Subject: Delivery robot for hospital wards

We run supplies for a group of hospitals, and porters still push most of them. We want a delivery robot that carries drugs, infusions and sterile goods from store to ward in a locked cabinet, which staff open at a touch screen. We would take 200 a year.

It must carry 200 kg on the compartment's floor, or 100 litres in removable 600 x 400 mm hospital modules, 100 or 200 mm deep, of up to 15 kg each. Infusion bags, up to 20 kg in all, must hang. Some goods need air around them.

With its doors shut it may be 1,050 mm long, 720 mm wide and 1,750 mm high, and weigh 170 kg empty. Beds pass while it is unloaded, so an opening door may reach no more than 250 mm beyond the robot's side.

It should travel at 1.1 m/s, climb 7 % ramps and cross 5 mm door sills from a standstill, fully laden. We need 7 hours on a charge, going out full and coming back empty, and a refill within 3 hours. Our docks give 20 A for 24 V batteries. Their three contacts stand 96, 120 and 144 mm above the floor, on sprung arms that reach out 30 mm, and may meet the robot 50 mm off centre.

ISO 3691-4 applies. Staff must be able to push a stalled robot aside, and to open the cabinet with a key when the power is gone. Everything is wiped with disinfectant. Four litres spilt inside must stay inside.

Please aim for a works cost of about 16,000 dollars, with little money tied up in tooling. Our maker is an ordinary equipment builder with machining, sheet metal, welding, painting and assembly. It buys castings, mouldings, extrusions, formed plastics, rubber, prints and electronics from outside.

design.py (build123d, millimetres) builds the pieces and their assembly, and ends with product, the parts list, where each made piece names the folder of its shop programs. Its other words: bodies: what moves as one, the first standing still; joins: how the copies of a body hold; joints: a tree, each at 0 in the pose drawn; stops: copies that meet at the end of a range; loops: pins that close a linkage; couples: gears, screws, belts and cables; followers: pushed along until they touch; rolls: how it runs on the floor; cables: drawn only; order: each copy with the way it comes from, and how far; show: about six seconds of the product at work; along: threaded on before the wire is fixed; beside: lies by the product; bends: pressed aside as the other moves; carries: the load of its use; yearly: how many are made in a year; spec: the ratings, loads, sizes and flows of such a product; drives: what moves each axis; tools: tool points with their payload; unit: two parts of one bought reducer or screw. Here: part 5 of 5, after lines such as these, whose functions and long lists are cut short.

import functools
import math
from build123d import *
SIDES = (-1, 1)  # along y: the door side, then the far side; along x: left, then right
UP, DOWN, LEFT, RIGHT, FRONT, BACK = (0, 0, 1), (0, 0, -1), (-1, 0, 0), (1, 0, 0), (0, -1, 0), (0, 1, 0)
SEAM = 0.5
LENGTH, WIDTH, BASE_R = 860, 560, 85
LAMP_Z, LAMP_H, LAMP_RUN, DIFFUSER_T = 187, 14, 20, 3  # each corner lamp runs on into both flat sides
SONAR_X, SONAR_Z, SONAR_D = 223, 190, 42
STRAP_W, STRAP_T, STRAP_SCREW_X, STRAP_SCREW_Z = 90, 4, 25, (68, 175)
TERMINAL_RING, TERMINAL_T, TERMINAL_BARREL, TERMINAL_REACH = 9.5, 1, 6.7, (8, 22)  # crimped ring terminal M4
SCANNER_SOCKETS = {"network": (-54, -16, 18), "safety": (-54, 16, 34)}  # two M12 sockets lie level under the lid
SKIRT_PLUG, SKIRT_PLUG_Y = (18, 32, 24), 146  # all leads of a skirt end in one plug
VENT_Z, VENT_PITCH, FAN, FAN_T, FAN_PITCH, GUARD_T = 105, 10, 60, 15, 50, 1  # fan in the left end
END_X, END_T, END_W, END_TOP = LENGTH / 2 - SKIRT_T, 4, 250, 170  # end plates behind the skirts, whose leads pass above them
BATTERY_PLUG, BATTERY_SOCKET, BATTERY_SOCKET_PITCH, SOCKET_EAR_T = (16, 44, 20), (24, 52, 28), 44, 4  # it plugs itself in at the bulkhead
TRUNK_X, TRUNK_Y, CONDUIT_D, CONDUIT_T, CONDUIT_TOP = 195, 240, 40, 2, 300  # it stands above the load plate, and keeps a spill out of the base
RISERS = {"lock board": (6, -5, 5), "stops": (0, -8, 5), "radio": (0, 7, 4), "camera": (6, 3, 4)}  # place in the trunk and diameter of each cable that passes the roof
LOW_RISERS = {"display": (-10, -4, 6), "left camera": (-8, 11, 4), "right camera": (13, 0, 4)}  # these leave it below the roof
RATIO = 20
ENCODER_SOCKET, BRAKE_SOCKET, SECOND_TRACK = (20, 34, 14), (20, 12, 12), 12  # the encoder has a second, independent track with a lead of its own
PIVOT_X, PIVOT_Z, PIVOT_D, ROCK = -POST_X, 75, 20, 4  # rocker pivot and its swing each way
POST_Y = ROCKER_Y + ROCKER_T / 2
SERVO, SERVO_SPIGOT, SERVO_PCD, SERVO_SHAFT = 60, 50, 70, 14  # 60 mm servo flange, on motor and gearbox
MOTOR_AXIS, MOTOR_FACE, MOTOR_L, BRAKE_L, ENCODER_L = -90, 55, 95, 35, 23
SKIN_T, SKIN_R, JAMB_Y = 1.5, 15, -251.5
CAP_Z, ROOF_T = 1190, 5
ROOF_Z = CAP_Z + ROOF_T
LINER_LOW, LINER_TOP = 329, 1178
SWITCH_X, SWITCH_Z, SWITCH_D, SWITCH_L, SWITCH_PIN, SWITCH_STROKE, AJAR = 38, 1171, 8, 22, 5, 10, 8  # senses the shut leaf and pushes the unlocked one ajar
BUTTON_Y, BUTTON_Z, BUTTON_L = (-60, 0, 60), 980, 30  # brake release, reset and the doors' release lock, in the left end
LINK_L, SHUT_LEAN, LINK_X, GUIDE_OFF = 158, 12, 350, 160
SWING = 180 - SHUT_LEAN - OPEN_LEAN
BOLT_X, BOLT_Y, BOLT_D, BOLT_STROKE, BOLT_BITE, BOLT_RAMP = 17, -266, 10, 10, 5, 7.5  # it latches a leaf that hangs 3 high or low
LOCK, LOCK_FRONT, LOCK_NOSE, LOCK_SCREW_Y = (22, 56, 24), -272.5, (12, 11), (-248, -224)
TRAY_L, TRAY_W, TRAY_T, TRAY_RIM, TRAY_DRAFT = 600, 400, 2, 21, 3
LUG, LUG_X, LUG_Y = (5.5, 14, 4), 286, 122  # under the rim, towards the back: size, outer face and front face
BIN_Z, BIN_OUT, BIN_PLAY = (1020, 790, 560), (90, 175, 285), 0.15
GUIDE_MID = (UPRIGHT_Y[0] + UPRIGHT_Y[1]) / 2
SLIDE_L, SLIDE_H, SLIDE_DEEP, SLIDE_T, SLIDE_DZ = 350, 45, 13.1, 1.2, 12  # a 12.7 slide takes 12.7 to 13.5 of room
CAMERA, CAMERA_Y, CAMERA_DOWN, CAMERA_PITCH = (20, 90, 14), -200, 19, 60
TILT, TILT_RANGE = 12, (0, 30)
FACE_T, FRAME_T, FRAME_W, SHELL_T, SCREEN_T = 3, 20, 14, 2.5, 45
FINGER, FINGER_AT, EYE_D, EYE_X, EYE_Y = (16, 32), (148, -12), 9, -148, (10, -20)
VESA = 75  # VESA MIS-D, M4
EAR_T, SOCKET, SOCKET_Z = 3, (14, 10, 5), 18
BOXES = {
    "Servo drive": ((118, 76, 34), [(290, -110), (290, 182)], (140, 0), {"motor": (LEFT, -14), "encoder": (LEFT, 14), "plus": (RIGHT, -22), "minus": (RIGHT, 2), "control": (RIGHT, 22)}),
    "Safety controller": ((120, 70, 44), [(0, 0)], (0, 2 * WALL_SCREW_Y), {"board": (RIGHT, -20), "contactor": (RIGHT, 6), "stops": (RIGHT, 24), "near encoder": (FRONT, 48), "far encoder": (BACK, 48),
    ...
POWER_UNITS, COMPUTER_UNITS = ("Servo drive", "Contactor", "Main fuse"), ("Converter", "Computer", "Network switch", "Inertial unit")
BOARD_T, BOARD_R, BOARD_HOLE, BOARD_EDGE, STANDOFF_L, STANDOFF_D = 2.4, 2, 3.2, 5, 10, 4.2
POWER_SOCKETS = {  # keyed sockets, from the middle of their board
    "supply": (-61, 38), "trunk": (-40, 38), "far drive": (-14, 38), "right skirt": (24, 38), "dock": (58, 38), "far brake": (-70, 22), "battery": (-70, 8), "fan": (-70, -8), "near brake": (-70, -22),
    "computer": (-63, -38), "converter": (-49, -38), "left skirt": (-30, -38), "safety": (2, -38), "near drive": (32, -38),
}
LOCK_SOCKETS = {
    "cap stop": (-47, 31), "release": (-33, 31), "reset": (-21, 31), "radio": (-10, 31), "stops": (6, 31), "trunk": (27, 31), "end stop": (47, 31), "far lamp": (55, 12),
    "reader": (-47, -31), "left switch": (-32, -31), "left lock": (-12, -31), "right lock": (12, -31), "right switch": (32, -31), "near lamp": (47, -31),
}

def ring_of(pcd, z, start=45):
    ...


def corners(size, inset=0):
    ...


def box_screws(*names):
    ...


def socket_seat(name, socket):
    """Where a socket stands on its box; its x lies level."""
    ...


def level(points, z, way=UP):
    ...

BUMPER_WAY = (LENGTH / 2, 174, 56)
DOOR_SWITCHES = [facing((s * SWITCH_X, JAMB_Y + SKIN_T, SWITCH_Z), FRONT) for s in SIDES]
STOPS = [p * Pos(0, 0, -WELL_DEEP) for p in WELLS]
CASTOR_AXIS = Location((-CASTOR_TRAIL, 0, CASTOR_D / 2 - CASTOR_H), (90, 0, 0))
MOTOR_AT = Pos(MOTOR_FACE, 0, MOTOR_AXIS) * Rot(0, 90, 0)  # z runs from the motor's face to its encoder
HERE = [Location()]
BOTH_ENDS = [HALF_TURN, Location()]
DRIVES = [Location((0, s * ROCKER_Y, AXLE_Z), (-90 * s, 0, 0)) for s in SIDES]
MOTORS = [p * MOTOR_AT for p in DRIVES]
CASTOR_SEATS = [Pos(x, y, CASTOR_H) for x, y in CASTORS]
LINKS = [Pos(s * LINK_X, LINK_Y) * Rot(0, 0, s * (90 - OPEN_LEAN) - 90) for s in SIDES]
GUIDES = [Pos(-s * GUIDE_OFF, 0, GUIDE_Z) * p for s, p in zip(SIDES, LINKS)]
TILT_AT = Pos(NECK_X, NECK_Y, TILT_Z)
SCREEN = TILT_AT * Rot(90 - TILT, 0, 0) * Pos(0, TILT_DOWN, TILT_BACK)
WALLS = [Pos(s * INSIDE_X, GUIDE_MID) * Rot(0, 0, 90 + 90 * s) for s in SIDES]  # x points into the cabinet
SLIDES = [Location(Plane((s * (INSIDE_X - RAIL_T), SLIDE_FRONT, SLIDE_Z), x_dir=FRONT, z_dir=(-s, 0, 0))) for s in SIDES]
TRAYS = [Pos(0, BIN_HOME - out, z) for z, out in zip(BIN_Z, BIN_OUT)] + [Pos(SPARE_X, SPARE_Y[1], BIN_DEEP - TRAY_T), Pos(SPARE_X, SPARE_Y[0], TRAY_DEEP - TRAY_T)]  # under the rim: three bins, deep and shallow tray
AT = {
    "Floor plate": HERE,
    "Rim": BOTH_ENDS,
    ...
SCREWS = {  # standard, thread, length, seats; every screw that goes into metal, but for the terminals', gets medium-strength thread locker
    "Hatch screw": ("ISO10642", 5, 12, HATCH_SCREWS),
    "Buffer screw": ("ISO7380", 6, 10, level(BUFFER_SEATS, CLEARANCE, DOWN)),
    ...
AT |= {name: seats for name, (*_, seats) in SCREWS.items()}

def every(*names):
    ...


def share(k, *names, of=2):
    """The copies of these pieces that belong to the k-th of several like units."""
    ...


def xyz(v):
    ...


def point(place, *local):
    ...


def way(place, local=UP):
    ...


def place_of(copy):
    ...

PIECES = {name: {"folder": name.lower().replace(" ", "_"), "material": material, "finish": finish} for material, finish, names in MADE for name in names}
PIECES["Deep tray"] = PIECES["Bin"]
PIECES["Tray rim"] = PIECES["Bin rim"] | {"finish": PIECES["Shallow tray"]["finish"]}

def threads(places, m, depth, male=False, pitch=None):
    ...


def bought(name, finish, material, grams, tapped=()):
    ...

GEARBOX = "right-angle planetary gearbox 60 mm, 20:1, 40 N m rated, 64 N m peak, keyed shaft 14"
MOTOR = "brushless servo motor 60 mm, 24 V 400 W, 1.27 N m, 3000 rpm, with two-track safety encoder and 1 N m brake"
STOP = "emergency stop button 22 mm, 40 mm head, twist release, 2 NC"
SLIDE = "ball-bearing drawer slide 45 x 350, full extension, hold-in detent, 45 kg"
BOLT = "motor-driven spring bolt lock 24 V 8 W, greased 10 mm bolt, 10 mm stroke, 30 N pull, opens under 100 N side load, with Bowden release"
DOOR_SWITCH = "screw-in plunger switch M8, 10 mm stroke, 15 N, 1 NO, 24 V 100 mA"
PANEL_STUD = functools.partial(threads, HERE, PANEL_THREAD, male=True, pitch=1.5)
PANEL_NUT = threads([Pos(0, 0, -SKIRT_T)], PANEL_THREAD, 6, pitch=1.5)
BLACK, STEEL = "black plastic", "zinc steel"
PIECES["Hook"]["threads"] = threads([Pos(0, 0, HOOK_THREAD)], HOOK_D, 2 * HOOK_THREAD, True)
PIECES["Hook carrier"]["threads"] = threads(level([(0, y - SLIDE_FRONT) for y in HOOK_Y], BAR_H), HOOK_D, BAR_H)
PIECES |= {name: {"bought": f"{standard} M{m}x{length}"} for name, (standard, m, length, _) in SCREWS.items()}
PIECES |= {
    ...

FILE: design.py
    "Gearbox": bought(GEARBOX, "aluminium", "aluminium", 1100, threads(ring_of(SERVO_PCD, 0), 5, 10) + threads([MOTOR_AT * p for p in ring_of(SERVO_PCD, 0)], 5, 12)),
    "Gearbox output": bought(GEARBOX, "steel", "steel", 620),
    "Gearbox input": bought(GEARBOX, "steel", "steel", 180),
    "Motor stator": bought(MOTOR, "black paint", "steel", 950),
    "Motor rotor": bought(MOTOR, "steel", "steel", 400),
    "Motor brake": bought(MOTOR, "black paint", "steel", 380),
    "Motor encoder": bought(MOTOR, BLACK, "plastic", 70),
    "Battery": bought("LiFePO4 slide-in battery pack 25.6 V 40 Ah, 80 A, charges at 20 A, with protection board and CAN", "#1f3f6e plastic", "plastic", 8400),
    "Battery socket": bought("floating blind-mate socket, two 100 A poles and four signal pins", BLACK, "plastic", 70),
    "Safety controller": bought("safety controller PL d with speed monitor, 24 V 5 W: two-channel inputs with test pulses, 8k2 edge inputs, two encoder inputs, feedback and reset inputs, "
                                "four safe outputs, two pairs of field-select outputs, CAN", "yellow plastic", "plastic", 350),
    "Charge diode": bought("ideal diode module 60 V 40 A, 2 milliohm", "aluminium", "aluminium", 70),
    "Servo drive": bought("DC servo drive 24 V, 25 A rated, 60 A peak, CANopen, two-channel safe torque off", "black paint", "aluminium", 380),
    "Converter": bought("DC-DC converter 24 V to 12 V, 10 A", "aluminium", "aluminium", 240),
    "Contactor": bought("DC contactor 100 A with mirror contact, coil 24 V 4 W", BLACK, "plastic", 190),
    "Main fuse": bought("fuse block 58 V with a 60 A, a 30 A and a 15 A fuse, and negative bar", BLACK, "plastic", 80),
    "Computer": bought("fanless industrial computer 12 V 35 W, with CAN, Ethernet and 12 V outlets", "dark grey paint", "aluminium", 950),
    "Network switch": bought("five-port Ethernet switch 12 V 3 W", "dark grey paint", "steel", 160),
    "Inertial unit": bought("inertial measurement unit, USB 5 V", "red paint", "aluminium", 30),
    "Radio": bought("Wi-Fi client and lift link 24 V 5 W", "light grey plastic", "plastic", 130),
    "Fan": bought("fan 60 mm, 15 thick, 24 V 1.5 W", BLACK, "plastic", 40),
    "Speaker": bought("loudspeaker 52 mm, 8 ohm 5 W", "black paint", "steel", 90),
    "Scanner": bought("safety laser scanner 80 x 80 x 95, 270 degrees, PL d, 3 m protective field, two OSSD outputs, two pairs of field-select inputs, 24 V 6 W, Ethernet", BLACK, "plastic", 800),

    "Sonar": bought("ultrasonic range sensor M22, 24 V 0.3 W, with a 0-10 V range output and a switching output", BLACK, "plastic", 25, PANEL_STUD(22)),
    "Key switch": bought("key switch 22 mm, 24 V 10 A", "chrome", "zinc", 45, PANEL_STUD(30)),
    "Release button": bought("flush push button 22 mm, momentary, 1 NO, 24 V 3 A", "yellow plastic", "plastic", 25, PANEL_STUD(BUTTON_L)),
    "Reset button": bought("flush push button 22 mm, momentary, 1 NO, 24 V 3 A", "blue plastic", "plastic", 25, PANEL_STUD(BUTTON_L)),
    "Release lock": bought("key-operated cable release 22 mm, draws two sheathed wires 12 mm", "chrome", "zinc", 70, PANEL_STUD(BUTTON_L)),
    "Door switch": bought(DOOR_SWITCH, "stainless steel", "stainless steel", 6, threads(HERE, SWITCH_D, SWITCH_L, True)),
    "Door plunger": bought(DOOR_SWITCH, BLACK, "acetal (POM)", 1),
    "Skirt plug": bought("latching plug and socket, 12 poles, 5 A, with adhesive base", "light grey plastic", "plastic", 18),
    "Panel nut": bought("ring nut M22 x 1.5", BLACK, "pa6", 4, PANEL_NUT),
    "Stop nut": bought(STOP, BLACK, "pa6", 4, PANEL_NUT),
    "Stop label": bought("emergency stop backing disc 60 x 22", "yellow plastic", "plastic", 2),
    "Stop body": bought(STOP, BLACK, "plastic", 14, PANEL_STUD(13)),
    "Stop head": bought(STOP, "red plastic", "plastic", 16),
    "Stop contacts": bought(STOP, BLACK, "plastic", 26),
    "Bumper": bought("pressure-sensitive safety edge 27 x 30, self-adhesive, 8k2 end resistor, switches after 5 mm, 24 V 10 mA", "#26282b rubber", "rubber", 420),
    "Lamp strip": bought("flexible LED strip 24 V 2 W, self-adhesive", "white plastic", "plastic", 12),
    "Corner lamp": bought("LED module 8 mm, 24 V 0.5 W", "white plastic", "plastic", 2),
    "Lock": bought(BOLT, STEEL, "steel", 130),
    "Lock bolt": bought(BOLT, "stainless steel", "stainless steel", 19),
    "Depth camera": bought("stereo depth camera, USB 5 V 2 W", "#101113 plastic", "aluminium", 60, threads(level([(0, s * CAMERA_PITCH / 2) for s in SIDES], 0, DOWN), 3, 7)),
    "Code reader": bought("bar code and card reader module, serial, 3.3 V 0.5 W", "#aab4bb plastic", "plastic", 15),
    "Display": bought("open-frame touch display 11.6 inch, 12 V 8 W, USB-C, with USB hub, VESA 75", "#0d2342 plastic", "glass", 850, threads(level(corners((VESA, VESA)), SHELL_T - SCREEN_T, DOWN), 4, 9)),
    "Finger reader": bought("fingerprint reader module, USB 5 V 0.3 W", "#8d9399 plastic", "plastic", 10),
    "Face camera": bought("twin face camera module, USB 5 V 1 W", "#8d9399 plastic", "plastic", 12),
    "Slide outer rail": bought(SLIDE, STEEL, "steel", 188),
    "Slide middle rail": bought(SLIDE, STEEL, "steel", 178),
    "Slide inner rail": bought(SLIDE, STEEL, "steel", 142),
}

NEAR_FAR, LEFT_RIGHT = ("near", "far"), ("left", "right")
BODIES = {"chassis": ["Floor plate-1"]}
JOINTS, STOPS_AT, JOINS, FOLLOWERS = [], [], [], []


def joint(name, kind, on, copies, at, axis, **more):
    """A body and the joint that carries it, under one name."""
    BODIES[name] = copies
    JOINTS.append({"name": name, "type": kind, "on": on, "moves": name, "at": xyz(at), "axis": xyz(axis), **more})


def stop(name, at, *between):
    STOPS_AT.append({"joint": name, "at": at, "between": list(between)})


def join(kind, one, *others):
    JOINS.extend([other, one, kind] for other in others)


for k, side in enumerate(NEAR_FAR):
    rocker = share(k, "Rocker plate", "Rocker boss", "Pivot bush", "Castor pad", "Bearing housing", "Bearing outer ring", "Housing screw", "Gearbox", "Motor stator", "Motor brake", "Motor encoder", "Motor screw")
    joint(f"{side} rocker", "hinge", "chassis", rocker + share(k, "Castor plate", "Castor screw", of=4), (PIVOT_X, SIDES[k] * POST_Y, PIVOT_Z), BACK, range=[-ROCK, ROCK], holds_by="load")
    stop(f"{side} rocker", ROCK, f"Rocker plate-{k + 1}", f"Lower buffer-{k + 1}")
    stop(f"{side} rocker", -ROCK, f"Rocker plate-{k + 1}", f"Upper buffer-{k + 1}")
    joint(f"{side} wheel", "hinge", f"{side} rocker", share(k, "Wheel axle", "Wheel dish", "Tread", "Wheel screw", "Bearing inner ring", "Bearing spacer", "Axle circlip", "Gearbox output"), DRIVES[k].position, BACK)
    joint(f"{side} rotor", "hinge", f"{side} rocker", share(k, "Motor rotor", "Gearbox input"), MOTORS[k].position, way(MOTORS[k]))
for k, seat in enumerate(CASTOR_SEATS):
    joint(f"castor swivel {k + 1}", "hinge", f"{NEAR_FAR[k]} rocker" if k < 2 else "chassis", [f"Castor fork-{k + 1}"], seat.position, UP)
    joint(f"castor wheel {k + 1}", "hinge", f"castor swivel {k + 1}", [f"Castor wheel-{k + 1}"], (seat * CASTOR_AXIS).position, BACK)

BINS = [f"{level_name} bin" for level_name in ("top", "middle", "bottom")]
BINS_IN = {name: -out for name, out in zip(BINS, BIN_OUT)}
for k, name in enumerate(BINS):
    # At the outer stop its front is lifted until the lugs ride onto the ledges, and then it comes out
    joint(name, "slide", "chassis", [f"Bin-{k + 1}", f"Bin rim-{k + 1}", *share(k, "Bin lug", of=len(TRAYS))], AT["Bin"][k].position, FRONT, range=[-BIN_OUT[k], max(BIN_OUT) - BIN_OUT[k]], lifts_off=True)
    stop(name, max(BIN_OUT) - BIN_OUT[k], f"Bin lug-{2 * k + 1}", f"Tray guide-{2 * k + 1}")
    stop(name, -BIN_OUT[k], f"Bin-{k + 1}", "Liner-1")
for k, side in enumerate(LEFT_RIGHT):
    axis = (0, 0, SIDES[k])
    joint(f"{side} bolt", "slide", "chassis", [f"Lock bolt-{k + 1}"], (SIDES[k] * BOLT_X, BOLT_Y, ROOF_Z), UP, range=[0, BOLT_STROKE])
    joint(f"{side} link", "hinge", "chassis", share(k, "Link shaft", "Link arm", "Link pin", "Pin screw"), LINKS[k].position, axis, range=[-SWING, 0], holds_by="hand", after=BINS_IN | {f"{side} bolt": BOLT_STROKE})
    joint(f"{side} door", "hinge", f"{side} link", share(k, "Door skin", "Door liner", "Door stile", "Outer stile", "Door rail", "Strike plate", "Handle", "Handle post", "Handle plug", "Handle screw", "Pin bush", "Door stud", "Leaf seal", "Edge seal", "Door keeper") + [f"Guide clip-{k + 1}"], point(LINKS[k], LINK_L, 0, 0), axis)
    joint(f"{side} guide", "hinge", "chassis", share(k, "Guide link", "Guide bush"), GUIDES[k].position, axis)
    stop(f"{side} link", 0, f"Door keeper-{k + 1}", f"Door magnet-{k + 1}")
    stop(f"{side} link", -SWING, f"Door liner-{k + 1}", f"Door buffer-{2 * k + 1}")
    joint(f"{side} plunger", "slide", "chassis", [f"Door plunger-{k + 1}"], DOOR_SWITCHES[k].position, BACK, range=[0, SWITCH_STROKE])
    FOLLOWERS.append({"joint": f"{side} plunger", "between": [f"Door plunger-{k + 1}", f"Door liner-{k + 1}"], "toward": -1})
    joint(f"stop button {k + 1}", "slide", "chassis", [f"Stop head-{k + 1}"], STOPS[k].position, way(STOPS[k], DOWN), range=[0, 5])
    joint(f"{side} slide", "slide", "chassis", share(k, "Slide middle rail"), SLIDES[k].position, FRONT, range=[0, SLIDE_L / 2])
joint("rack", "slide", "left slide", every("Slide inner rail", "Cheek screw", "Rack cheek", "Cheek end", "Rack bar", "Hook carrier", "Carrier tab", "Carrier block", "Hook", "Hook nut"), SLIDES[0].position, FRONT, range=[0, SLIDE_L / 2])
SCREEN_COPIES = every("Screen yoke", "Screen face", "Face tape", "Screen frame", "Screen back", "Display", "Finger reader", "Face camera", "Shell screw", "Yoke screw")
joint("screen tilt", "hinge", "chassis", SCREEN_COPIES, TILT_AT.position, LEFT, range=[a - TILT for a in TILT_RANGE], holds_by=["Friction washer-1", "Screen yoke-1"])
for angle in TILT_RANGE:
    stop("screen tilt", angle - TILT, "Screen yoke-1", "Stop pin-1")

# Frames, rockers and links are MAG welded; rack and handles TIG welded; the basket is resistance welded.
join("weld", "Floor plate-1", *every("Rim", "Side wall", "Floor rib", "Battery runner"))
join("weld", "Castor bridge-1", *every("Bridge rib"))
for wall in every("Side wall"):
    join("weld", wall, *every("Castor bridge", "Charger plate", "Fan plate", "Bulkhead", "Bay tie"), "Bridge rib-2")
for wall, nut in zip(2 * every("Side wall"), every("Weld nut")):
    join("weld", wall, nut)
for wall, bar, rib in zip(every("Side wall"), every("Hatch bar"), every("Bridge rib")[::2]):
    join("weld", wall, bar, rib)
join("weld", "Battery hatch-1", "Battery strap-1")
join("glue", "Battery strap-1", "Battery pad-1")
for k, (module, rim) in enumerate(zip(every("Bin", "Deep tray", "Shallow tray"), every("Bin rim", "Tray rim"))):  # solvent-bonded
    join("glue", module, rim, *share(k, "Bin lug", of=len(TRAYS)))
join("weld", "Cross beam-1", *every("Hanger"))
join("weld", "Load plate-1", *every("Trim", "Conduit", "Long tube", "Cross tube", "Floor bearer"))
join("weld", "Sill cover-1", *every("Trim"))
join("weld", "Rack bar-1", *every("Rack cheek", "Hook carrier"))
join("weld", "Rack bar-2", *every("Rack cheek", "Hook carrier"))
join("weld", "Basket ring-1", *every("Basket cross wire", "Basket long wire", "Basket bail", "Basket tie", "Basket lug"))
for k, bail in enumerate(every("Basket bail")):
    join("weld", bail, *share(k, "Basket tie"))
for ring in every("Basket ring")[1:]:  # every crossing is welded; on the lower rings every fifth is listed
    join("weld", ring, *every("Basket cross wire")[::5], *every("Basket long wire")[::5])
for carrier, tab, block in zip(every("Hook carrier"), every("Carrier tab"), every("Carrier block")):
    join("weld", carrier, tab)
    join("glue", carrier, block)
for k in range(2):
    n = k + 1
    join("weld", f"Cross beam-{n}", *share(k, "Beam bush"))
    join("crimp", f"Cross beam-{n}", *share(k, "Deck nut"))
    join("snap", f"Cross beam-{n}", *share(k, "Beam grommet"))
    join("weld", f"Rocker plate-{n}", *share(k, "Rocker boss", "Castor pad"))
    join("press", f"Rocker boss-{n}", *share(k, "Pivot bush"))
    join("press", f"Bearing housing-{n}", *share(k, "Bearing outer ring"))
    join("press", f"Wheel axle-{n}", *share(k, "Bearing inner ring"))
    join("overmould", f"Wheel dish-{n}", f"Tread-{n}")
    join("weld", f"Cross tube-{n}", *every("Long tube"), *share(k, "Upright", "Back post", "Pivot sleeve"))
    join("weld", f"Top rail-{n}", *share(k, "Upright", "Back post"))
    join("crimp", f"Top rail-{n}", *share(k, "Rail nut", "Pan nut"))
    join("crimp", f"Back post-{n}", *share(k, "Back nut"))
    join("weld", f"Long tube-{n}", *every("Floor bearer"))
    join("press", f"Pivot sleeve-{n}", f"Shaft bush-{n}")
    join("press", "Roof-1", f"Roof bush-{n}", f"Roof dowel-{n}")
    join("weld", f"Link shaft-{n}", *share(k, "Link arm"))
    join("press", f"Guide link-{n}", *share(k, "Guide bush"))
    join("glue", f"Door skin-{n}", *share(k, "Door rail", "Door stile", "Outer stile", "Edge seal"))  # the leaf is bonded with structural acrylic, which also fills the liner's seams
    join("glue", f"Door liner-{n}", *share(k, "Door rail", "Door stile", "Outer stile", "Leaf seal", "Door keeper"))
    join("press", f"Door rail-{2 * k + 1}", f"Pin bush-{2 * k + 1}")
    join("press", f"Door rail-{2 * k + 2}", f"Pin bush-{2 * k + 2}")
    join("glue", f"Door rail-{2 * k + 2}", f"Door stud-{n}", f"Strike plate-{n}")
    join("press", f"Roof stud-{n}", *share(k, "Stud pin"))
    join("press", "Roof-1", *share(k, "Stud pin"))
    join("press", f"Handle-{n}", *share(k, "Handle plug"))
    join("weld", f"Handle-{n}", *share(k, "Handle post"))
    join("glue", every("Left skin", "Right skin")[k], *share(k, "End rib", "Door seal", "Door buffer", "Door magnet", "Camera pod"))
    join("glue", every("Vent skirt", "Charger skirt")[k], *share(k, "Lamp strip", "Bumper", "Skirt plug"))
    join("glue", f"Rack rail-{n}", *share(k, "Rail end"))
    join("glue", f"Rack cheek-{n}", f"Cheek end-{n}")
for strip, diffuser in zip(every("Lamp strip"), every("Diffuser")):
    join("glue", strip, diffuser)
for k, upright in enumerate(every("Upright")):
    join("crimp", upright, *share(k, "Upright nut", of=4))
join("snap", "Roof-1", "Cable entry-1")
join("press", "Roof-1", *every("Wire bush"))
for plate, bush in zip(every("Computer shelf", "Roof"), every("Cable bush")):
    join("press", plate, bush)
join("glue", "Roof-1", "Roof rib-1")
join("glue", "Right skin-1", "End well-1")
join("glue", "Floor pan-1", "Sill strip-1", "Pan sealant-1", "Sill cover-1", *every("Floor bearer"))  # the pan is bedded in the same sealant
join("glue", "Liner-1", "Pan sealant-1")
join("snap", "Floor pan-1", *every("Floor plug"))
join("press", "Power shelf-1", *share(0, "Standoff"))
join("press", "Roof-1", *share(1, "Standoff"))
join("glue", "Vent skirt-1", *every("Skirt strap"))
CLINCHED = {"Liner": every("Clinch nut")[:6], "Ceiling pan": every("Clinch nut")[6:]}
for sheet, nuts in CLINCHED.items():
    join("press", f"{sheet}-1", *nuts)
join("glue", "Visor tape-1", "Cap-1", "Visor-1")
join("glue", "Cap-1", *every("Reader bezel", "Dome post", "Table post", "Corner frame", "Corner lens", "Corner lamp", "Cap well"))
join("glue", "Reader bezel-1", "Code reader-1")
join("press", "Tilt head-1", *every("Stop pin"))
join("glue", "Face tape-1", *every("Screen face", "Screen frame", "Display", "Finger reader", "Face camera"))


def put(towards, travel, *copies):
    return [{"put": list(copies), "from": xyz(towards), "travel": travel}]


def singly(towards, travel, *copies):
    return [step for copy in copies for step in put(towards, travel, copy)]


def fit(travel, *copies, local=UP):
    """Each copy comes in along its own axis; those that point the same way share a step."""
    ways = {}
    for copy in copies:
        ways.setdefault(tuple(way(place_of(copy), local)), []).append(copy)
    return [step for towards, together in ways.items() for step in put(towards, travel, *together)]


def drive_in(*copies, reach=1):
    return [step for copy_name in dict.fromkeys(c.rsplit("-", 1)[0] for c in copies) for step in fit(SCREWS[copy_name][2] + reach, *[c for c in copies if c.rsplit("-", 1)[0] == copy_name])]


def start(*copies):
    return [{"put": list(copies)}]


def group(name, *steps):
    return [{"group": name, "steps": [step for part in steps for step in part]}]


def castor(k):
    return share(k, "Castor plate", "Castor fork", "Castor wheel", of=4)


def rocker_steps(k):
    side, n, out = NEAR_FAR[k], k + 1, way(DRIVES[k])
    inward = way(DRIVES[k], DOWN)
    bearings = [share(2 * k + i, "Bearing outer ring", "Bearing inner ring", of=4) for i in range(2)]
    return (
        group(f"{side} hub", start(f"Bearing housing-{n}"), put(inward, 25, *bearings[0]), put(out, 30, f"Bearing spacer-{n}"), put(out, 15, *bearings[1]), put(out, 45, f"Wheel axle-{n}"), put(inward, 12, f"Axle circlip-{n}"))
        + group(f"{side} wheel", start(f"Wheel dish-{n}"), [{"put": [f"Tread-{n}"], "in_place": "poured"}])  # pressed and cured onto the dish
        + group(
            f"{side} rocker", start(f"Rocker plate-{n}"), put(out, 40, f"Rocker boss-{n}"), put(DOWN, 20, f"Castor pad-{n}"), fit(25, *share(k, "Pivot bush")),
            put(out, 20, f"@{side} hub"), put(inward, 40, *share(k, "Gearbox", "Gearbox output", "Gearbox input")), drive_in(*share(k, "Housing screw"), reach=25),
            put(way(MOTORS[k]), 35, *share(k, "Motor stator", "Motor rotor", "Motor brake", "Motor encoder")), drive_in(*share(k, "Motor screw")),
            put(DOWN, 20, *castor(k)), drive_in(*share(k, "Castor screw", of=4)))
        + put(UP, 200, f"@{side} rocker")
    )


def skirt_steps(k):
    name, end = ("Vent skirt", "Charger skirt")[k], (SIDES[k], 0, 0)
    sonars = (["Sonar-4"], every("Sonar")[:3] + every("Key switch"))[k]
    nuts = (["Panel nut-4"], every("Panel nut")[:3] + ["Panel nut-5"])[k]
    # Its leads are run to its plug on the bench; the base's lead is plugged in while the skirt still stands 120 out
    return group(
        name, start(f"{name}-1"), fit(10, *every("Skirt strap")) if k == 0 else [], fit(10, *share(k, "Lamp strip"), local=(-0.7071, -0.7071, 0)), fit(10, *share(k, "Diffuser"), local=(0.7071, 0.7071, 0)),
        put(end, 130, f"Bumper-{k + 1}"), fit(10, f"Skirt plug-{k + 1}", local=LEFT), fit(35, *sonars), fit(35, *nuts, local=DOWN)) + put(end, LENGTH / 2 + STRAP_W, f"@{name}")


def stop_steps(k):
    return (fit(110, every("Cap well", "End well")[k]) + fit(35, f"Stop label-{k + 1}") + put(way(STOPS[k]), 45, *share(k, "Stop body", "Stop head"))
            + fit(70, f"Stop nut-{k + 1}", local=DOWN) + fit(60, f"Stop contacts-{k + 1}", local=DOWN))


def skin_steps(k):
    side, n, end = LEFT_RIGHT[k], k + 1, (SIDES[k], 0, 0)
    controls = fit(35, *every("Release button", "Reset button", "Release lock")) + fit(35, *every("Panel nut")[5:], local=DOWN) if k == 0 else stop_steps(1)
    pod = group(f"{side} pod", start(f"Camera pod-{n}"), fit(30, f"Depth camera-{k + 2}"), drive_in(*share(n, "Camera screw", of=3)))
    ribs = put((-SIDES[k], 0, 0), 120, *share(k, "End rib"))
    return group(f"{side} skin", start(every("Left skin", "Right skin")[k]), ribs, put(FRONT, 10, *share(k, "Door seal", "Door buffer", "Door magnet")), pod, put(end, 40, f"@{side} pod"), controls) + put(end, 140, f"@{side} skin")


def module_steps(k):
    name = every("Bin", "Deep tray", "Shallow tray")[k]
    steps = group(name, start(name), put(UP, 10, every("Bin rim", "Tray rim")[k]), put(DOWN, 10, *share(k, "Bin lug", of=len(TRAYS))))
    return steps + ([{"put": [f"@{name}"], "path": [[0, 0, LUG[2] + SEAM], [0, -TRAY_W - 40, 0]]}] if k < len(BINS) else put(UP, 20, f"@{name}"))


def unit_screws(*names):
    owners = [name for name in BOXES for _ in box_screws(name)]
    return [screw for screw, owner in zip(every("Unit screw"), owners) if owner in names]


def door_steps(k):
    side, n = LEFT_RIGHT[k], k + 1
    return (
        group(f"{side} handle", start(f"Handle-{n}"), put(BACK, 10, *share(k, "Handle post")), fit(10, *share(k, "Handle plug")))
        + group(f"{side} guide", start(f"Guide link-{n}"), fit(8, *share(k, "Guide bush")))
        + group(
            f"{side} door", start(f"Door skin-{n}"), put(BACK, 30, *share(k, "Door rail")), put(BACK, 30, *share(k, "Door stile", "Outer stile")), put(FRONT, 20, f"@{side} handle"),
            fit(25, *share(k, "Handle screw")), put(BACK, 10, f"Door liner-{n}"), put(BACK, 10, *share(k, "Leaf seal", "Door keeper")), fit(10, f"Edge seal-{n}", local=LEFT),
            fit(18, *share(k, "Pin bush"), f"Door stud-{n}", f"Strike plate-{n}"), put(UP, 20, f"@{side} guide"), fit(12, f"Guide clip-{n}", local=LEFT))
        + put(FRONT, 60, f"@{side} door") + put(DOWN, 22, f"Link pin-{2 * k + 1}") + put(UP, 22, f"Link pin-{2 * k + 2}") + drive_in(*share(k, "Pin screw"))
        + put(UP, 20, f"Roof stud-{n}") + put(UP, 5, *share(k, "Stud washer")) + drive_in(*share(k, "Stud screw")) + fit(12, f"Guide clip-{k + 3}", local=LEFT) + fit(12, *share(k, "Stud pin"))
    )


STANDOFFS, BOARD_SCREWS = every("Standoff"), every("Board screw")
INNER_SHIMS, OUTER_SHIMS = share(0, "Pivot shim"), share(1, "Pivot shim")
SHEET_FITTINGS = {
    "Liner": fit(5, *CLINCHED["Liner"]),
    "Floor pan": put(UP, 25, "Sill strip-1"),
    "Ceiling pan": fit(5, *CLINCHED["Ceiling pan"]) + put(UP, 25, "Header strip-1") + drive_in(*every("Header screw"))
    + [step for k in range(2) for step in put(BACK, 30, *share(k, "Door switch", "Door plunger"))] + put(BACK, SWITCH_L, *every("Switch nut")),
}
ORDER = [
    *start("Floor plate-1"), *singly(UP, 40, *every("Rim")), *put(UP, 40, "Floor rib-1", *every("Battery runner")), *put(UP, 40, "Bulkhead-1"), *singly(UP, 45, *every("Side wall")),
    *put(LEFT, 560, *every("Bay tie")), *put(DOWN, 10, *every("Weld nut")), *put(LEFT, 20, *every("Hatch bar")),
    *put(BACK, 350, "Castor bridge-1"), *put(RIGHT, 120, *every("Bridge rib")), *put(RIGHT, 10, "Charger plate-1"), *put(LEFT, 10, "Fan plate-1"),
    *put(UP, 10, *every("Lower buffer")), *drive_in(*every("Buffer screw")),
    {"put": ["Battery socket-1"], "path": [[5, 0, 0], [0, 0, 110]]}, *[{"put": [screw], "path": [[30, 0, 0], [0, 0, 110]]} for screw in every("Socket screw")],
    *put(UP, 150, "Speaker-1", "Charge diode-1"), *drive_in(*every("Speaker screw"), *unit_screws("Charge diode"), reach=140),
    *rocker_steps(0), *rocker_steps(1),
    *group("pivot beam", start("Cross beam-1"), put(UP, 55, *share(0, "Beam bush")), put(DOWN, 10, *every("Hanger")), fit(12, *share(0, "Beam grommet", "Deck nut"))),
    *group("buffer beam", start("Cross beam-2"), put(UP, 55, *share(1, "Beam bush")), put(DOWN, 20, *every("Upper buffer")), fit(12, *share(1, "Beam grommet", "Deck nut"))),
    *put(UP, 120, "@pivot beam"), *put(UP, 60, "@buffer beam"), *put(UP, 60, *every("Beam screw")),
    *put(LEFT, 40, *INNER_SHIMS), *put(FRONT, 100, "Pivot pin-1"), *put(BACK, 100, "Pivot pin-2"), *fit(8, *OUTER_SHIMS), *fit(8, *every("Pivot circlip")),
    *[step for k, side in enumerate(NEAR_FAR) for step in put(way(DRIVES[k]), 70, f"@{side} wheel")], *drive_in(*every("Wheel screw")), *put(UP, 30, *every("Wheel gate")), *drive_in(*every("Gate screw")),
    *[step for k in (2, 3) for step in put(DOWN, 120, *castor(k)) + drive_in(*share(k, "Castor screw", of=4))],
    *group(
        "power shelf", start("Power shelf-1"), put(DOWN, 12, *STANDOFFS[:4]), put(UP, 10, *every(*POWER_UNITS)), drive_in(*unit_screws(*POWER_UNITS)),
        put(UP, 10, "Power board-1"), drive_in(*BOARD_SCREWS[:4])),
    *group("computer shelf", start("Computer shelf-1"), fit(6, "Cable bush-1"), put(UP, 10, *every(*COMPUTER_UNITS)), drive_in(*unit_screws(*COMPUTER_UNITS))),
    *put(UP, 60, "@power shelf"), *put(UP, 60, "@computer shelf"), *drive_in(*every("Shelf screw")), *put(UP, 10, *every("Lid rest")),
    *put(UP, 60, *every("Scanner", "Safety controller")), *drive_in(*every("Scanner screw"), *unit_screws("Safety controller"), reach=50),
    *group("battery hatch", start("Battery hatch-1"), put(RIGHT, 10, "Battery strap-1"), put(RIGHT, 10, "Battery pad-1"), put(UP, 70, "Fan-1"), put(UP, 70, "Fan guard-1"), drive_in(*every("Fan screw"))),
    *put(LEFT, 620, "Battery-1"), *put(LEFT, 190, "@battery hatch"), *drive_in(*every("Hatch screw")),
    *skirt_steps(0), *skirt_steps(1), *drive_in(*every("Skirt screw")),
    *singly(UP, 55, *every("Deck", "Power lid", "Computer lid")), *drive_in(*every("Deck screw")),
    *group(
        "charger panel", start("Charger panel-1"), put(RIGHT, 10, *every("Contact strip")), fit(10, *every("Contact sleeve")), fit(5, *every("Ring terminal")), fit(5, *every("Contact washer")),
        drive_in(*every("Contact screw", "Terminal screw"))),
    *put(RIGHT, 20, "@charger panel"), *drive_in(*every("Charger screw")),
    *put(UP, 10, *every("Post")),
    *group(
        "cabinet frame", start("Load plate-1"), put(UP, 20, *every("Long tube")), put(UP, 50, *every("Cross tube")), put(UP, 50, *every("Pivot sleeve", "Floor bearer")), put(DOWN, 30, "Conduit-1"),
        singly(UP, 50, *every("Trim", "Sill cover")), put(UP, 10, *every("Upright", "Back post")), put(UP, 10, *every("Top rail")), fit(12, *every("Upright nut", "Rail nut", "Pan nut", "Back nut"))),
    *put(UP, 20, "@cabinet frame"), *put(UP, 130, *every("Post bolt")), *fit(14, *every("Shaft bush")),
    *[step for sheet, fittings in SHEET_FITTINGS.items() for step in group(sheet, start(f"{sheet}-1"), fittings) + put(UP, CAP_Z - LINER_LOW, f"@{sheet}")],
    *drive_in(*every("Liner screw", "Pan screw")), *fit(5, *every("Floor plug")),
    *fit(25, *every("Tray guide"), local=RIGHT), *drive_in(*every("Guide screw"), reach=25),
    *[step for k, side in enumerate(LEFT_RIGHT) for step in group(f"{side} rail", start(f"Rack rail-{k + 1}"), fit(8, *share(k, "Rail end"))) + put(way(WALLS[k], RIGHT), 20, f"@{side} rail")],
    *drive_in(*every("Rail screw")), *put(UP, 30, *every("Liner shim")),  # the shims drop over the screws before these are tightened
    {"put": ["Pan sealant-1"], "in_place": "poured"},
    *[step for k in range(2) for step in put(way(SLIDES[k]), 20, *share(k, "Slide outer rail", "Slide middle rail"))], *drive_in(*every("Slide screw"), reach=15),
    *group(
        "rack", start("Rack cheek-1"), put(RIGHT, 10, *every("Rack bar")), put(RIGHT, 10, "Rack cheek-2"), put(DOWN, 10, *every("Hook carrier")), put(FRONT, 10, *every("Carrier tab", "Cheek end")),
        put(DOWN, 12, *every("Hook nut")), put(DOWN, 12, *every("Hook")), put(DOWN, 10, *every("Carrier block")), fit(10, *every("Slide inner rail"), local=DOWN), drive_in(*every("Cheek screw"))),
    *put(FRONT, 420, "@rack"),
    *[step for k, side in enumerate(LEFT_RIGHT) for step in group(f"{side} link", start(f"Link shaft-{k + 1}"), put(DOWN, 25, f"Link arm-{2 * k + 1}"), put(UP, 25, f"Link arm-{2 * k + 2}")) + put(UP, 15, f"@{side} link")],
    *skin_steps(0), *skin_steps(1), *drive_in(*every("Jamb screw")),
    *group(
        "roof", start("Roof-1"), put(DOWN, 14, "Roof rib-1", "Cable bush-2", *every("Roof dowel"), *STANDOFFS[4:]),
        *[put(UP, 35, *share(k, "Lock", "Lock bolt")) for k in range(2)], drive_in(*every("Lock screw")),
        put(UP, 10, "Radio-1", "Neck-1", "Cable entry-1", *every("Wire bush")), put(UP, 10, "Lock board-1"), drive_in(*unit_screws("Radio"), *BOARD_SCREWS[4:], *every("Neck screw"))),
    *put(UP, 40, "@roof"), *drive_in(*every("Roof screw")), *put(UP, 14, *every("Roof bush")),  # the dowels place the roof; the bushes then centre the shafts from above
    *door_steps(0), *door_steps(1),
    *group(
        "cap", start("Cap-1"), put(DOWN, 90, *every("Dome post", "Table post")), put(UP, 50, "Visor tape-1"), put(UP, 50, "Visor-1"), fit(10, "Depth camera-1"), drive_in(*share(0, "Camera screw", of=3)), stop_steps(0),
        fit(20, "Reader bezel-1"), fit(20, "Code reader-1"), fit(12, *every("Corner lamp"), local=DOWN), fit(10, *every("Corner frame"), local=(0.7071, 0.7071, 0)), fit(10, *every("Corner lens"), local=(0.7071, 0.7071, 0))),
    *put(UP, 130, "@cap"), *drive_in(*every("Cap screw")[::2], reach=150), *drive_in(*every("Cap screw")[1::2]),
    *put(UP, 10, "Tilt head-1"), *drive_in(*every("Head screw")),
    *group(
        "screen", start("Screen face-1"), put(way(SCREEN, DOWN), 10, "Face tape-1"), put(way(SCREEN, DOWN), 10, "Screen frame-1"), put(way(SCREEN, DOWN), 30, *every("Display", "Finger reader", "Face camera")), put(way(SCREEN, DOWN), 25, "Screen back-1"),
        drive_in(*every("Shell screw")), put(way(SCREEN, DOWN), 10, "Screen yoke-1"), drive_in(*every("Yoke screw"))),
    *put(UP, 60, "@screen"), *put(UP, 30, "Friction washer-1", "Friction washer-3"), *fit(5, "Friction washer-2", "Friction washer-4"),
    *fit(5, *every("Thrust washer")), *singly(LEFT, 5, *share(0, "Disc spring")), *singly(RIGHT, 5, *share(1, "Disc spring")), *fit(25, *every("Tilt screw")), *fit(18, *every("Stop pin")),
    *put(BACK, 60, "Back skin-1"), *drive_in(*every("Back screw")),
    *[step for k in range(len(TRAYS)) for step in module_steps(k)],
    *group("basket", start("Basket ring-1"), singly(DOWN, 20, *every("Basket ring")[1:]), put(UP, 170, *every("Basket cross wire")), put(UP, 170, *every("Basket long wire")),
           put(UP, 10, *every("Basket bail")), put(UP, 10, *every("Basket tie")), put(DOWN, 10, *every("Basket lug"))),
    *put(UP, 20, "@basket"),
]

RED, BLACK_WIRE, GREY, ORANGE, GREEN, BLUE, YELLOW = (f"{colour} rubber" for colour in ("red", "black", "grey", "orange", "green", "blue", "yellow"))


def socket(name, which, copy=0, aside=0):
    return point(AT[name][copy] * socket_seat(name, which), aside, 0, SOCKET[2])


def power(which, aside=0):
    return point(AT["Power board"][0], POWER_SOCKETS[which][0] + aside, POWER_SOCKETS[which][1], BOARD_T)


def roof(which, aside=0):
    """aside: from the middle of a socket with empty ways to the middle of its wired ones."""
    return point(AT["Lock board"][0], LOCK_SOCKETS[which][0] + aside, LOCK_SOCKETS[which][1], BOARD_T)


def riser(which, z):
    x, y, _ = (RISERS | LOW_RISERS)[which]
    return TRUNK_X + x, TRUNK_Y + y, z


def on(copy, *local):
    return point(place_of(copy), *local)


def cable(d, finish, *corners, first=("chassis", 0), last=("chassis", 0)):
    """A run through corners, each rounded to three diameters or more. first and last: the body that carries that end, and how many corners ride with it."""
    spots, radius = [Vector(c) for c in corners], 3.2 * d
    ways = [(b - a).normalized() for a, b in zip(spots, spots[1:])]
    through = [[first[0], xyz(spots[0]), xyz(ways[0])]]
    for k, (spot, before, after) in enumerate(zip(spots[1:], ways, ways[1:])):
        body = first[0] if k < first[1] else last[0] if k >= len(ways) - 1 - last[1] else "chassis"
        cut = radius * math.tan(math.radians(before.get_angle(after) / 2))
        through += [[body, xyz(spot - before * cut), xyz(before)], [body, xyz(spot + after * cut), xyz(after)]]
    return {"d": d, "finish": finish, "through": through + [[last[0], xyz(spots[-1]), xyz(ways[-1])]]}


def terminal(k, out=0):
    return on(f"Ring terminal-{k}", TERMINAL_REACH[1] + out, 0, TERMINAL_BARREL / 2 - SEAM)


def encoder(k, track=0):
    return on(f"Motor encoder-{k}", -(SERVO + ENCODER_SOCKET[0]) / 2, track * SECOND_TRACK, MOTOR_L + BRAKE_L + 11)


def brake(k):
    return on(f"Motor brake-{k}", -(SERVO + BRAKE_SOCKET[0]) / 2, 0, MOTOR_L + BRAKE_L / 2)


def scanner(k, which, out=0):
    x, y, z = SCANNER_SOCKETS[which]
    return on(f"Scanner-{k}", x - out, y, z)


def skirt_plug(inward, side, up):
    return END_X - inward, SKIRT_PLUG_Y + side * SKIRT_PLUG[1] / 2, SONAR_Z + up


def in_both_skirts(d, finish, *corners):
    return [cable(d, finish, *[point(turn, *corner) for corner in corners]) for turn in BOTH_ENDS]


def pair(*corners):
    """Both leads of a contact, AWG 24, side by side."""
    return [cable(1.3, finish, *[Vector(corner) + Vector(s, s, s) / 2 for corner in corners]) for s, finish in zip(SIDES, (RED, BLACK_WIRE))]


CABLES = [
    # Drive supply
    cable(7.5, RED, on("Battery socket-1", 17, -6, BATTERY_SOCKET[2] / 2), (182, -6, 171), (177, 96, 184), socket("Main fuse", "battery", aside=4)),  # battery plus
    cable(7.5, BLACK_WIRE, on("Battery socket-1", 8, 8, BATTERY_SOCKET[2] / 2), (173, 8, 184), (170, 104, 184), socket("Main fuse", "battery", aside=-4)),  # battery minus
    cable(7.5, RED, socket("Main fuse", "plus"), socket("Contactor", "in")),  # fuse to contactor
    cable(5, RED, socket("Contactor", "near"), (396, 88, 184), (396, 40, 172), (396, -80, 172), (396, -132, 184), socket("Servo drive", "plus")),  # near drive plus
    cable(5, RED, socket("Contactor", "far"), (398, 112, 184), (398, 160, 184), socket("Servo drive", "plus", 1)),  # far drive plus
    cable(5, BLACK_WIRE, socket("Main fuse", "near"), (287, 84, 184), (304, 48, 196), (372, 20, 196), (378, -70, 184), (378, -108, 184), socket("Servo drive", "minus")),  # near drive minus
    cable(5, BLACK_WIRE, socket("Main fuse", "far"), (286, 116, 184), (320, 134, 196), (380, 134, 198), (380, 184, 184), socket("Servo drive", "minus", 1)),  # far drive minus
    # Motors: each cable hangs in a loop that rolls as the rocker swings
    cable(7, ORANGE, on("Motor stator-1", -SERVO / 2 - 10, 0, MOTOR_L - 15), (135, -167, 82.5), (70, -167, 82.5), (70, -167, 134), (196, -172, 134), (196, -172, 184), (196, -124, 184), socket("Servo drive", "motor"), first=("near rocker", 1)),  # near motor
    cable(7, ORANGE, on("Motor stator-2", -SERVO / 2 - 10, 0, MOTOR_L - 15), (135, 167, 82.5), (70, 167, 82.5), (70, 167, 134), (196, 168, 134), (196, 168, 184), socket("Servo drive", "motor", 1), first=("far rocker", 1)),  # far motor
    cable(5, GREEN, encoder(1), (196, -179, 82.5), (88, -179, 82.5), (88, -179, 124), (169, -179, 124), (169, -168, 180), (202, -96, 182), socket("Servo drive", "encoder"), first=("near rocker", 1)),  # near encoder
    cable(5, GREEN, encoder(2), (196, 179, 82.5), (88, 179, 82.5), (88, 179, 124), (169, 179, 124), (169, 196, 184), socket("Servo drive", "encoder", 1), first=("far rocker", 1)),  # far encoder
    cable(5, YELLOW, encoder(1, -1), (196, -179, 70.5), (52, -179, 70.5), (48, -179, 150), (48, -62, 180), socket("Safety controller", "near encoder"), first=("near rocker", 2)),  # near encoder's second track
    cable(5, YELLOW, encoder(2, 1), (196, 179, 70.5), (52, 179, 70.5), (48, 179, 150), (48, 62, 180), socket("Safety controller", "far encoder"), first=("far rocker", 2)),  # far encoder's second track
    cable(3, BLACK_WIRE, brake(1), (167.5, -153, 82.5), (90, -153, 112), (90, -153, 146), (170, -150, 146), (170, -150, 208), (215, -34, 208), power("near brake"), first=("near rocker", 1)),  # near brake
    cable(3, BLACK_WIRE, brake(2), (167.5, 153, 82.5), (90, 153, 112), (90, 153, 146), (170, 150, 146), (170, 150, 209), (215, 10, 209), power("far brake"), first=("far rocker", 1)),  # far brake
    # Charging: the strips' leads have slack to draw the panel out
    cable(4, RED, terminal(3), terminal(3, 13), (396, 35, 144), (396, 46, 76), (300, 46, 76), (300, -36, 76), (350, -36, 60), (350, -10, 42), socket("Charge diode", "in")),  # plus strip to diode
    cable(4, RED, socket("Charge diode", "out"), (379, 10, 42), (379, 20, 188), (338, 52, 178), (252, 52, 184), socket("Main fuse", "charge", aside=4)),  # diode to fuse
    cable(4, BLACK_WIRE, terminal(1), terminal(1, 13), (300, 35, 96), (300, 2, 96), (385, 2, 96), (385, 10, 190), (330, 45, 186), (244, 45, 184), socket("Main fuse", "charge", aside=-4)),  # minus strip
    cable(3, BLUE, terminal(2), terminal(2, 13), (301, -35, 120), (301, -12, 120), (382, -12, 120), (378, -12, 204), (342, 26, 200), power("dock", -1)),  # dock sense
    # Safety controller
    cable(6, YELLOW, socket("Safety controller", "board"), (96, -20, 180), (96, -95, 194), (185, -95, 194), (215, -88, 206), (287, -50, 206), power("safety")),  # supply, CAN, edges, end sonars, torque-off channels and brake supply
    cable(4, YELLOW, socket("Safety controller", "contactor"), (80, 6, 180), (118, 18, 157), (192, 18, 157), (192, 18, 200), (240, 18, 207), (350, 8, 207), (364, 34, 205), (364, 56, 184), socket("Contactor", "coil")),  # contactor coil and mirror contact
    cable(5, YELLOW, scanner(1, "safety"), scanner(1, "safety", 10), (184, -158, 202), (184, -107, 184), (24, -107, 184.5), (24, -62, 184), (24, -52, 180), socket("Safety controller", "near scanner")),  # near scanner: supply, OSSD pair and two field-select pairs
    cable(5, YELLOW, scanner(2, "safety"), scanner(2, "safety", 14), (-196, 152, 200), (-184, 99, 195), (-94, 98, 196), (-94, 0, 180), socket("Safety controller", "far scanner")),  # far scanner: supply, OSSD pair and two field-select pairs
    # Power board
    cable(5, RED, socket("Main fuse", "board"), (224, 61, 184), (225, 43, 204), (224, 26, 187), power("supply")),  # control supply
    cable(3, GREY, on("Battery socket-1", 20, -16, BATTERY_SOCKET[2] / 2), (185, -16, 196), (215, -4, 196), power("battery")),  # battery's CAN
    cable(4, GREY, power("near drive"), (317, -50, 200), (368, -60, 196), (368, -88, 184), socket("Servo drive", "control")),  # near drive: logic supply, torque off, CAN
    cable(4, GREY, power("far drive"), (271, 26, 206), (310, 150, 206), (390, 170, 206), (385, 204, 184), socket("Servo drive", "control", 1)),  # far drive: logic supply, torque off, CAN
    cable(4, RED, power("converter"), (236, -50, 190), (200, -80, 184), (176, -98, 178), (-181, -98, 178), (-191, -152, 184), socket("Converter", "in")),  # converter
    cable(3, GREY, power("computer"), (222, -50, 188), (176, -91, 184), (110, -91, 184), (60, -92, 191), (-176, -92, 191), (-186, -40, 184), socket("Computer", "bus")),  # CAN to the computer
    cable(3, BLACK_WIRE, power("fan"), (215, -20, 190), (194, -26, 190), (194, -26, 158), (-400, -24, 158), (-400, -2, 158), (-290, -2, 158), (-290, 22, 158), (-416.5, 22, 158), on("Fan-1", -FAN / 2, 22, FAN_T / 2)),  # fan, with slack to draw the hatch out

    # Skirts: one lead to each, with a loop to draw it out and unplug it
    cable(6, GREY, power("right skirt"), (309, 26, 205), (404, 72, 205), (410, 78, 100), (419, 146, 100), on("Skirt plug-2", -SKIRT_PLUG[0] / 2, 0, -SKIRT_PLUG[2])),  # charger skirt
    cable(6, GREY, power("left skirt"), (255, -50, 196), (222, -70, 195), (190, -104, 193), (-410, -102, 193), (-410, -96, 100), (-419, -146, 100), on("Skirt plug-1", -SKIRT_PLUG[0] / 2, 0, -SKIRT_PLUG[2])),  # vent skirt
    cable(3, GREY, on("Sonar-1", 0, 0, -22), (223, -242, 190), (258, -261, 208), (370, -271, 208), (420, -226, 208), (425, -150, 209), (424, 94, 207), (424, 110, 198), skirt_plug(4, -1, 8)),  # near sonar
    cable(3, GREY, on("Sonar-2", 0, 0, -22), (223, 243, 190), (257, 260, 210), (374, 269, 192), (405, 215, 204), (414, 174, 198), skirt_plug(14, 1, 8)),  # far sonar
    cable(4, RED, on("Key switch-1", 0, 0, -30), (150, 236, 100), (190, 236, 105), (248, 268, 158), (371, 264, 166), (417, 219, 176), (413, 184, 190), skirt_plug(15, 1, 0)),  # key switch
    *in_both_skirts(3, GREY, on("Sonar-3", 0, 0, -22), (386, 0, 190), (396, 30, 190), (418, 70, 190), (418, 106, 190), skirt_plug(10, -1, 0)),  # end sonar
    *in_both_skirts(3, BLACK_WIRE, (END_X - 3, -176, LAMP_Z), (414, -176, 187), (419, -130, 207), (419, 100, 207), (419, 115, 198), skirt_plug(9, -1, 8)),  # first lamp
    *in_both_skirts(3, BLACK_WIRE, (END_X - 3, 190, LAMP_Z + 6), (420, 184, 193), skirt_plug(8, 1, 3)),  # second lamp
    *in_both_skirts(3, BLACK_WIRE, BUMPER_WAY, (419, 174, 56), (419, 174, 182), skirt_plug(9, 1, -8)),  # safety edge
    # Computer
    cable(5, RED, socket("Converter", "out"), (-198, -128, 184), (-198, -60, 184), socket("Computer", "supply")),  # 12 V
    cable(4, BLUE, socket("Computer", "network"), (-210, 60, 184), (-210, 106, 184), socket("Network switch", "computer")),  # Ethernet and 12 V to the switch
    cable(4, BLUE, scanner(1, "network"), scanner(1, "network", 13), (215, -222, 184), (174, -250, 186), (-172, -250, 190), (-172, -200, 206), (-172, 84, 206), (-204, 122, 186), socket("Network switch", "near scanner")),  # near scanner
    cable(4, BLUE, scanner(2, "network"), scanner(2, "network", 36), socket("Network switch", "far scanner")),  # far scanner
    cable(3, BLACK_WIRE, socket("Computer", "usb"), (-365, -56, 184), socket("Inertial unit", "usb")),  # inertial unit
    cable(3, BLACK_WIRE, socket("Computer", "speaker"), (-380, 56, 184), (-380, 92, 184), (-380, 92, 154), (-185, 110, 154), on("Speaker-1", 0, 0, 30)),  # speaker
    # Up the conduit and the service bay
    cable(5, GREY, power("trunk"), (245, 26, 202), (208, 70, 202), (206, 200, 196), riser("lock board", 194), riser("lock board", 1232), (170, 70, 1232), (27, 41, 1232), roof("trunk")),  # 24 V, CAN and brake release to the lock board
    cable(5, YELLOW, socket("Safety controller", "stops"), (80, 24, 180), (118, 25, 157), (191, 25, 157), (191, 25, 201), (196, 120, 200), (195, 200, 195), riser("stops", 194), riser("stops", 1240), (150, 100, 1240), (6, 60, 1240), (6, 41, 1226), roof("stops")),  # both stop channels and reset
    cable(6, BLACK_WIRE, socket("Computer", "screen"), (-174, -20, 184), (-174, 101, 187), (92, 101, 195), (92, 232, 193), (96, 238, 140), riser("display", 139), riser("display", 1183), (60, 200, 1183), (47, 137, 1183), (45, 0, 1168), (49, -156, 1168), (49, -154, 1355), point(SCREEN, 0, 0, -78), point(SCREEN, 0, 0, SHELL_T - SCREEN_T), last=("screen tilt", 1)),  # 12 V, video and USB to the display
    cable(4, BLUE, socket("Network switch", "radio"), (-180, 138, 184), (-180, 243, 184), riser("radio", 184), riser("radio", 1213), (85, 245, 1213), (84, 150, 1213), socket("Radio", "network")),  # radio
    cable(4, BLACK_WIRE, socket("Computer", "camera"), (-180, 0, 184), (-181, 98, 178), (119, 96, 192), (119, 246, 173), riser("camera", 171), riser("camera", 1225), (75, 236, 1227), (84, -202, 1221), (58.9, -200, 1266.6), on("Depth camera-1")),  # cap camera
    cable(4, BLACK_WIRE, socket("Computer", "left camera"), (-190, 20, 184), (-190, 104, 182), (106, 104, 182), (106, 252, 178), riser("left camera", 178), riser("left camera", 1100), (-372, 215, 1100), (-372, 40, 1136), on("Depth camera-2", 0, 0, -34), on("Depth camera-2")),  # left floor camera
    cable(4, BLACK_WIRE, socket("Computer", "right camera"), (-198, 40, 184), (-198, 108, 187), (112, 108, 187), (112, 246, 166), (176, 246, 166), riser("right camera", 166), riser("right camera", 1100), (378, 215, 1100), (378, 40, 1136), on("Depth camera-3", 0, 0, -34), on("Depth camera-3")),  # right floor camera
    # Lock board
    cable(4, YELLOW, roof("cap stop"), (-47, 41, 1222), (-240, 45, 1208.5), on("Stop contacts-1", 9.85, 0, -35)),  # stop button in the cap
    cable(4, YELLOW, roof("end stop"), (47, 41, 1220), (366, 60, 1220), (366.5, 60, 1000), on("Stop contacts-2", -9.85, 0, -35)),  # stop button in the right end
    *pair(roof("release", -2.5), (-35.5, 41, 1228), (-80, -60, 1228), (-376, -60, 1222), (-376, -60, 980), on("Release button-1", 0, 0, -BUTTON_L)),  # brake release button
    *pair(roof("reset", -1), (-22, 41, 1236), (-80, -30, 1236), (-384, -30, 1228), (-384, -30, 1030), (-384, 0, 980), on("Reset button-1", 0, 0, -BUTTON_L)),  # reset button
    cable(3, GREY, roof("left lock"), (-12, -21, 1222), (-17, -196, 1208), on("Lock-1", 0, LOCK_FRONT + LOCK[1], 13)),  # left lock
    cable(3, GREY, roof("right lock"), (12, -21, 1222), (12, -110, 1214), (13, -196, 1212), on("Lock-2", -4, LOCK_FRONT + LOCK[1], 17)),  # right lock
    *pair(roof("left switch"), (-32, -21, 1216), (-38, -218, 1208), (-38, -218, 1171), on("Door switch-1", 0, 0, -SWITCH_L)),  # left door switch
    *pair(roof("right switch"), (32, -21, 1216), (70, -110, 1214), (70, -180, 1214), (38, -218, 1208), (38, -218, 1171), on("Door switch-2", 0, 0, -SWITCH_L)),  # right door switch
    cable(3, GREY, roof("reader", -1), (-48, -21, 1222), (-28, -240, 1228), on("Code reader-1", 0, 0, -14)),  # code reader
    cable(3, BLACK_WIRE, roof("near lamp"), (47, -21, 1228), (372, -21, 1228), (398.8, -248.8, 1213.2), on("Corner lamp-1", 0, 0, -10)),  # near cap lamp
    cable(3, BLACK_WIRE, roof("far lamp"), (55, 22, 1228), (380, 22, 1228), (398.8, 248.8, 1213.2), on("Corner lamp-2", 0, 0, -10)),  # far cap lamp
    cable(3, RED, roof("radio", -1.25), (-11, 41, 1218), (-70, 100, 1213), (-70, 150, 1213), socket("Radio", "supply")),  # radio supply
    # Sheathed release wires: the key in the left end draws both bolts when the power is gone
    cable(4, GREY, on("Lock-1", -6, LOCK_FRONT + LOCK[1], 6), (-23, -196, 1201), (-354, -170, 1204), (-354, -130, 1204), (-354, -130, 1100), (-360, 56, 1030), (-360, 56, 980), on("Release lock-1", 0, 4, -BUTTON_L)),  # left bolt
    cable(4, GREY, on("Lock-2", -6, LOCK_FRONT + LOCK[1], 6), (11, -201, 1201), (-16, -186, 1201), (-362, -160, 1210), (-362, -120, 1204), (-362, -120, 1110), (-368, 64, 1036), (-368, 64, 980), on("Release lock-1", 0, -4, -BUTTON_L)),  # right bolt
    # Inside the screen
    cable(2.5, BLACK_WIRE, on("Finger reader-1", 0, 0, -11), on("Finger reader-1", 0, 0, -25), point(SCREEN, 85, FINGER_AT[1], -25), first=("screen tilt", 1), last=("screen tilt", 0)),  # fingerprint reader
    cable(2.5, BLACK_WIRE, on("Face camera-1", 0, 0, -9), on("Face camera-1", 0, 0, -25), point(SCREEN, -85, 0, -25), first=("screen tilt", 1), last=("screen tilt", 0)),  # face camera
]

HEADER, SILL = every("Ceiling pan", "Header strip", "Liner"), every("Floor pan", "Sill strip", "Pan sealant", "Liner")

product = {
    "name": "Hospital delivery robot",
    "yearly": 200,
    "pieces": PIECES,
    "bodies": BODIES,
    "joins": JOINS,
    "joints": JOINTS,
    "stops": STOPS_AT,
    "followers": FOLLOWERS,
    # The shut leaves flatten the hollow seals against jambs, header and sill, and against what backs these sheets
    "bends": [[f"Door seal-{k + 1}", copy] for k in range(2) for copy in [*share(k, "Door liner", "Door rail"), f"Outer stile-{2 * k + 1}"]]
    + [[seal, copy] for seal, backing in zip(every("Leaf seal"), (HEADER, SILL, SILL, HEADER)) for copy in backing]
    + [[seal, skin] for k, skin in enumerate(every("Left skin", "Right skin")) for seal in share(k, "Leaf seal")],
    "loops": [{"between": [f"{side} guide", f"{side} door"], "at": point(p, LINK_L, 0, 0), "axis": UP} for side, p in zip(LEFT_RIGHT, GUIDES)],
    "couples": [{"follows": f"{side} rotor", "drive": f"{side} wheel", "ratio": RATIO, "between": share(k, "Gearbox input", "Gearbox output"), "unit": True} for k, side in enumerate(NEAR_FAR)],
    "rolls": {"along": RIGHT, "wheels": [[f"{side} wheel", f"Tread-{k + 1}"] for k, side in enumerate(NEAR_FAR)] + [[f"castor wheel {k + 1}", copy] for k, copy in enumerate(every("Castor wheel"))]},
    "drives": [{"joint": f"{side} wheel", "by": share(k, "Motor stator", "Motor rotor"), "rated": 23, "peak": 60, "speed": 900, "brake": True} for k, side in enumerate(NEAR_FAR)]
    + [{"joint": f"{side} bolt", "by": share(k, "Lock", "Lock bolt"), "rated": 30, "peak": 45, "speed": 25} for k, side in enumerate(LEFT_RIGHT)],
    "tools": [{"on": "Floor pan-1", "at": [0, GUIDE_MID, LINER_LOW + SKIN_T], "payload_kg": 200}],
    # Rails
    #   25.6 V drive: the 40 Ah LiFePO4 pack (80 A, own protection board), the 60 A fuse and the contactor feed two servo drives, 25 A rated and 60 A peak, on 16 and 6 mm2.
    #   24 V control: from the block's 15 A fuse through the power board's 10 A fuse and its relay, 5.8 A with everything on. The key switch feeds only the relay's coil.
    #     Each branch has its own fuse: converter 5 A, trunk and safety controller 2.5 A each, each skirt 1 A, and 0.5 A for each drive's logic, the fan and the key.
    #     Turning the key, or docking, closes the relay; the board's controller then holds it, and drops it with 6 % of the charge left. Off, the board takes under 1 mA.
    #   12 V: the 10 A converter feeds the computer (3 A), whose outlets feed the network switch and the display (0.9 A).
    #   3.3 V: a step-down converter on each board, for its controller, CAN transceiver and the code reader. 5 V: USB, for cameras, inertial unit and fingerprint reader.
    #   Brake release: from ahead of the 10 A fuse, relay and key, through a 2 A fuse, the yellow button and a diode straight to both coils (0.6 A), only while it is held.
    #     It needs neither drives nor controllers. If the pack has tripped, a service battery on the charging strips feeds it.
    #   Charging: 20 A from the outer strips reach the pack through sleeve, ring terminal, the ideal diode (0.8 W) and the 30 A fuse, on 4 mm2, with the key on or off; off the dock the strips are dead.
    #   Energy: 960 Wh usable. Electronics, lamps and brakes take a mean 92 W; for half of the time it rolls at 1 m/s, which takes 98 W laden and 42 W empty.
    #     Laden out and empty back, that is 7.5 hours; always laden, 6.8. With the electronics on, the dock refills it in 2.3 hours.
    # Drivers and inputs
    #   Each wheel's motor: its servo drive, orange cable. Each encoder: the same drive, green cable; its second track: the safety controller, yellow cable. Each brake: the power board, black cable.
    #   Drives, boards, safety controller, battery and computer share one CAN bus, which ends in 120 ohms on each board.
    #   Safety controller: both contacts of each stop button on two pulsed channels, both scanners' OSSD pairs, both 8k2 edges, both encoders, the contactor's mirror contact and the blue reset button.
    #   From the encoders it knows speed and direction, and picks the scanners' fields by two select pairs: 1.2 m ahead at full speed, and the smallest only at 0.15 m/s. A pressed edge bars only travel towards itself.
    #   On any stop the drives ramp down at 1.4 m/s2; then it drops both torque-off channels of each drive, the brakes' supply and the contactor. If a wheel is 0.15 m/s behind that ramp, it drops them at once.
    #     The brakes alone give 485 N, 0.33 g at most. On the level, from 1.3 m/s, laden, it stops in 0.7 m, or in 0.95 m if the ramp fails. Downhill the computer allows only 0.8 m/s, from which the brakes alone stop it in 1.0 m on a 7 % slope, so the field must still reach 1.2 m at that speed. From 0.15 m/s an edge stops it in 16 of its 19 mm.
    #   The beam lies 233 above the floor. For what lies lower, the floor cameras slow it, and the end sonars' switching outputs go to the safety controller, which then allows only 0.15 m/s.
    #   Four sonars and four lamp strips (through each skirt's plug), dock sense and fan: power board. Two bolts, two door switches, code reader, cap lamps and radio supply: lock board.
    #   Scanners' data and radio: network switch. Inertial unit, three depth cameras, speaker and display: computer. Fingerprint reader and face camera: the display's hub.
    "cables": CABLES,
    "order": ORDER,
    "beside": every("Deep tray", "Shallow tray", "Basket ring", "Basket cross wire", "Basket long wire", "Basket bail", "Basket tie", "Basket lug", "Tray rim") + every("Bin rim")[3:] + every("Bin lug")[6:],
    "carries": [{"on": ["Floor pan-1"], "newtons": 2000}, {"on": ["Bin-3"], "newtons": 150}, {"on": every("Hook"), "newtons": 200}],
    "show": [
        {"move": BINS_IN | {"left bolt": BOLT_STROKE, "right bolt": BOLT_STROKE}, "seconds": 1},
        {"move": {"left link": -SWING, "right link": -SWING}, "seconds": 1.2},
        {"move": {"left bolt": 0, "right bolt": 0}, "seconds": 0.4},
        {"move": {"roll": 900}, "seconds": 1.6},
        {"move": {"left bolt": BOLT_STROKE, "right bolt": BOLT_STROKE, "screen tilt": 15}, "seconds": 0.4},
        {"move": {"left link": 0, "right link": 0}, "seconds": 1.2},
        {"move": {"left slide": SLIDE_L / 2, "right slide": SLIDE_L / 2, "rack": SLIDE_L / 2, "bottom bin": 0}, "seconds": 1},
    ],
    "spec": {"grams": 150000, "volts": 24, "run_hours": 7},
}
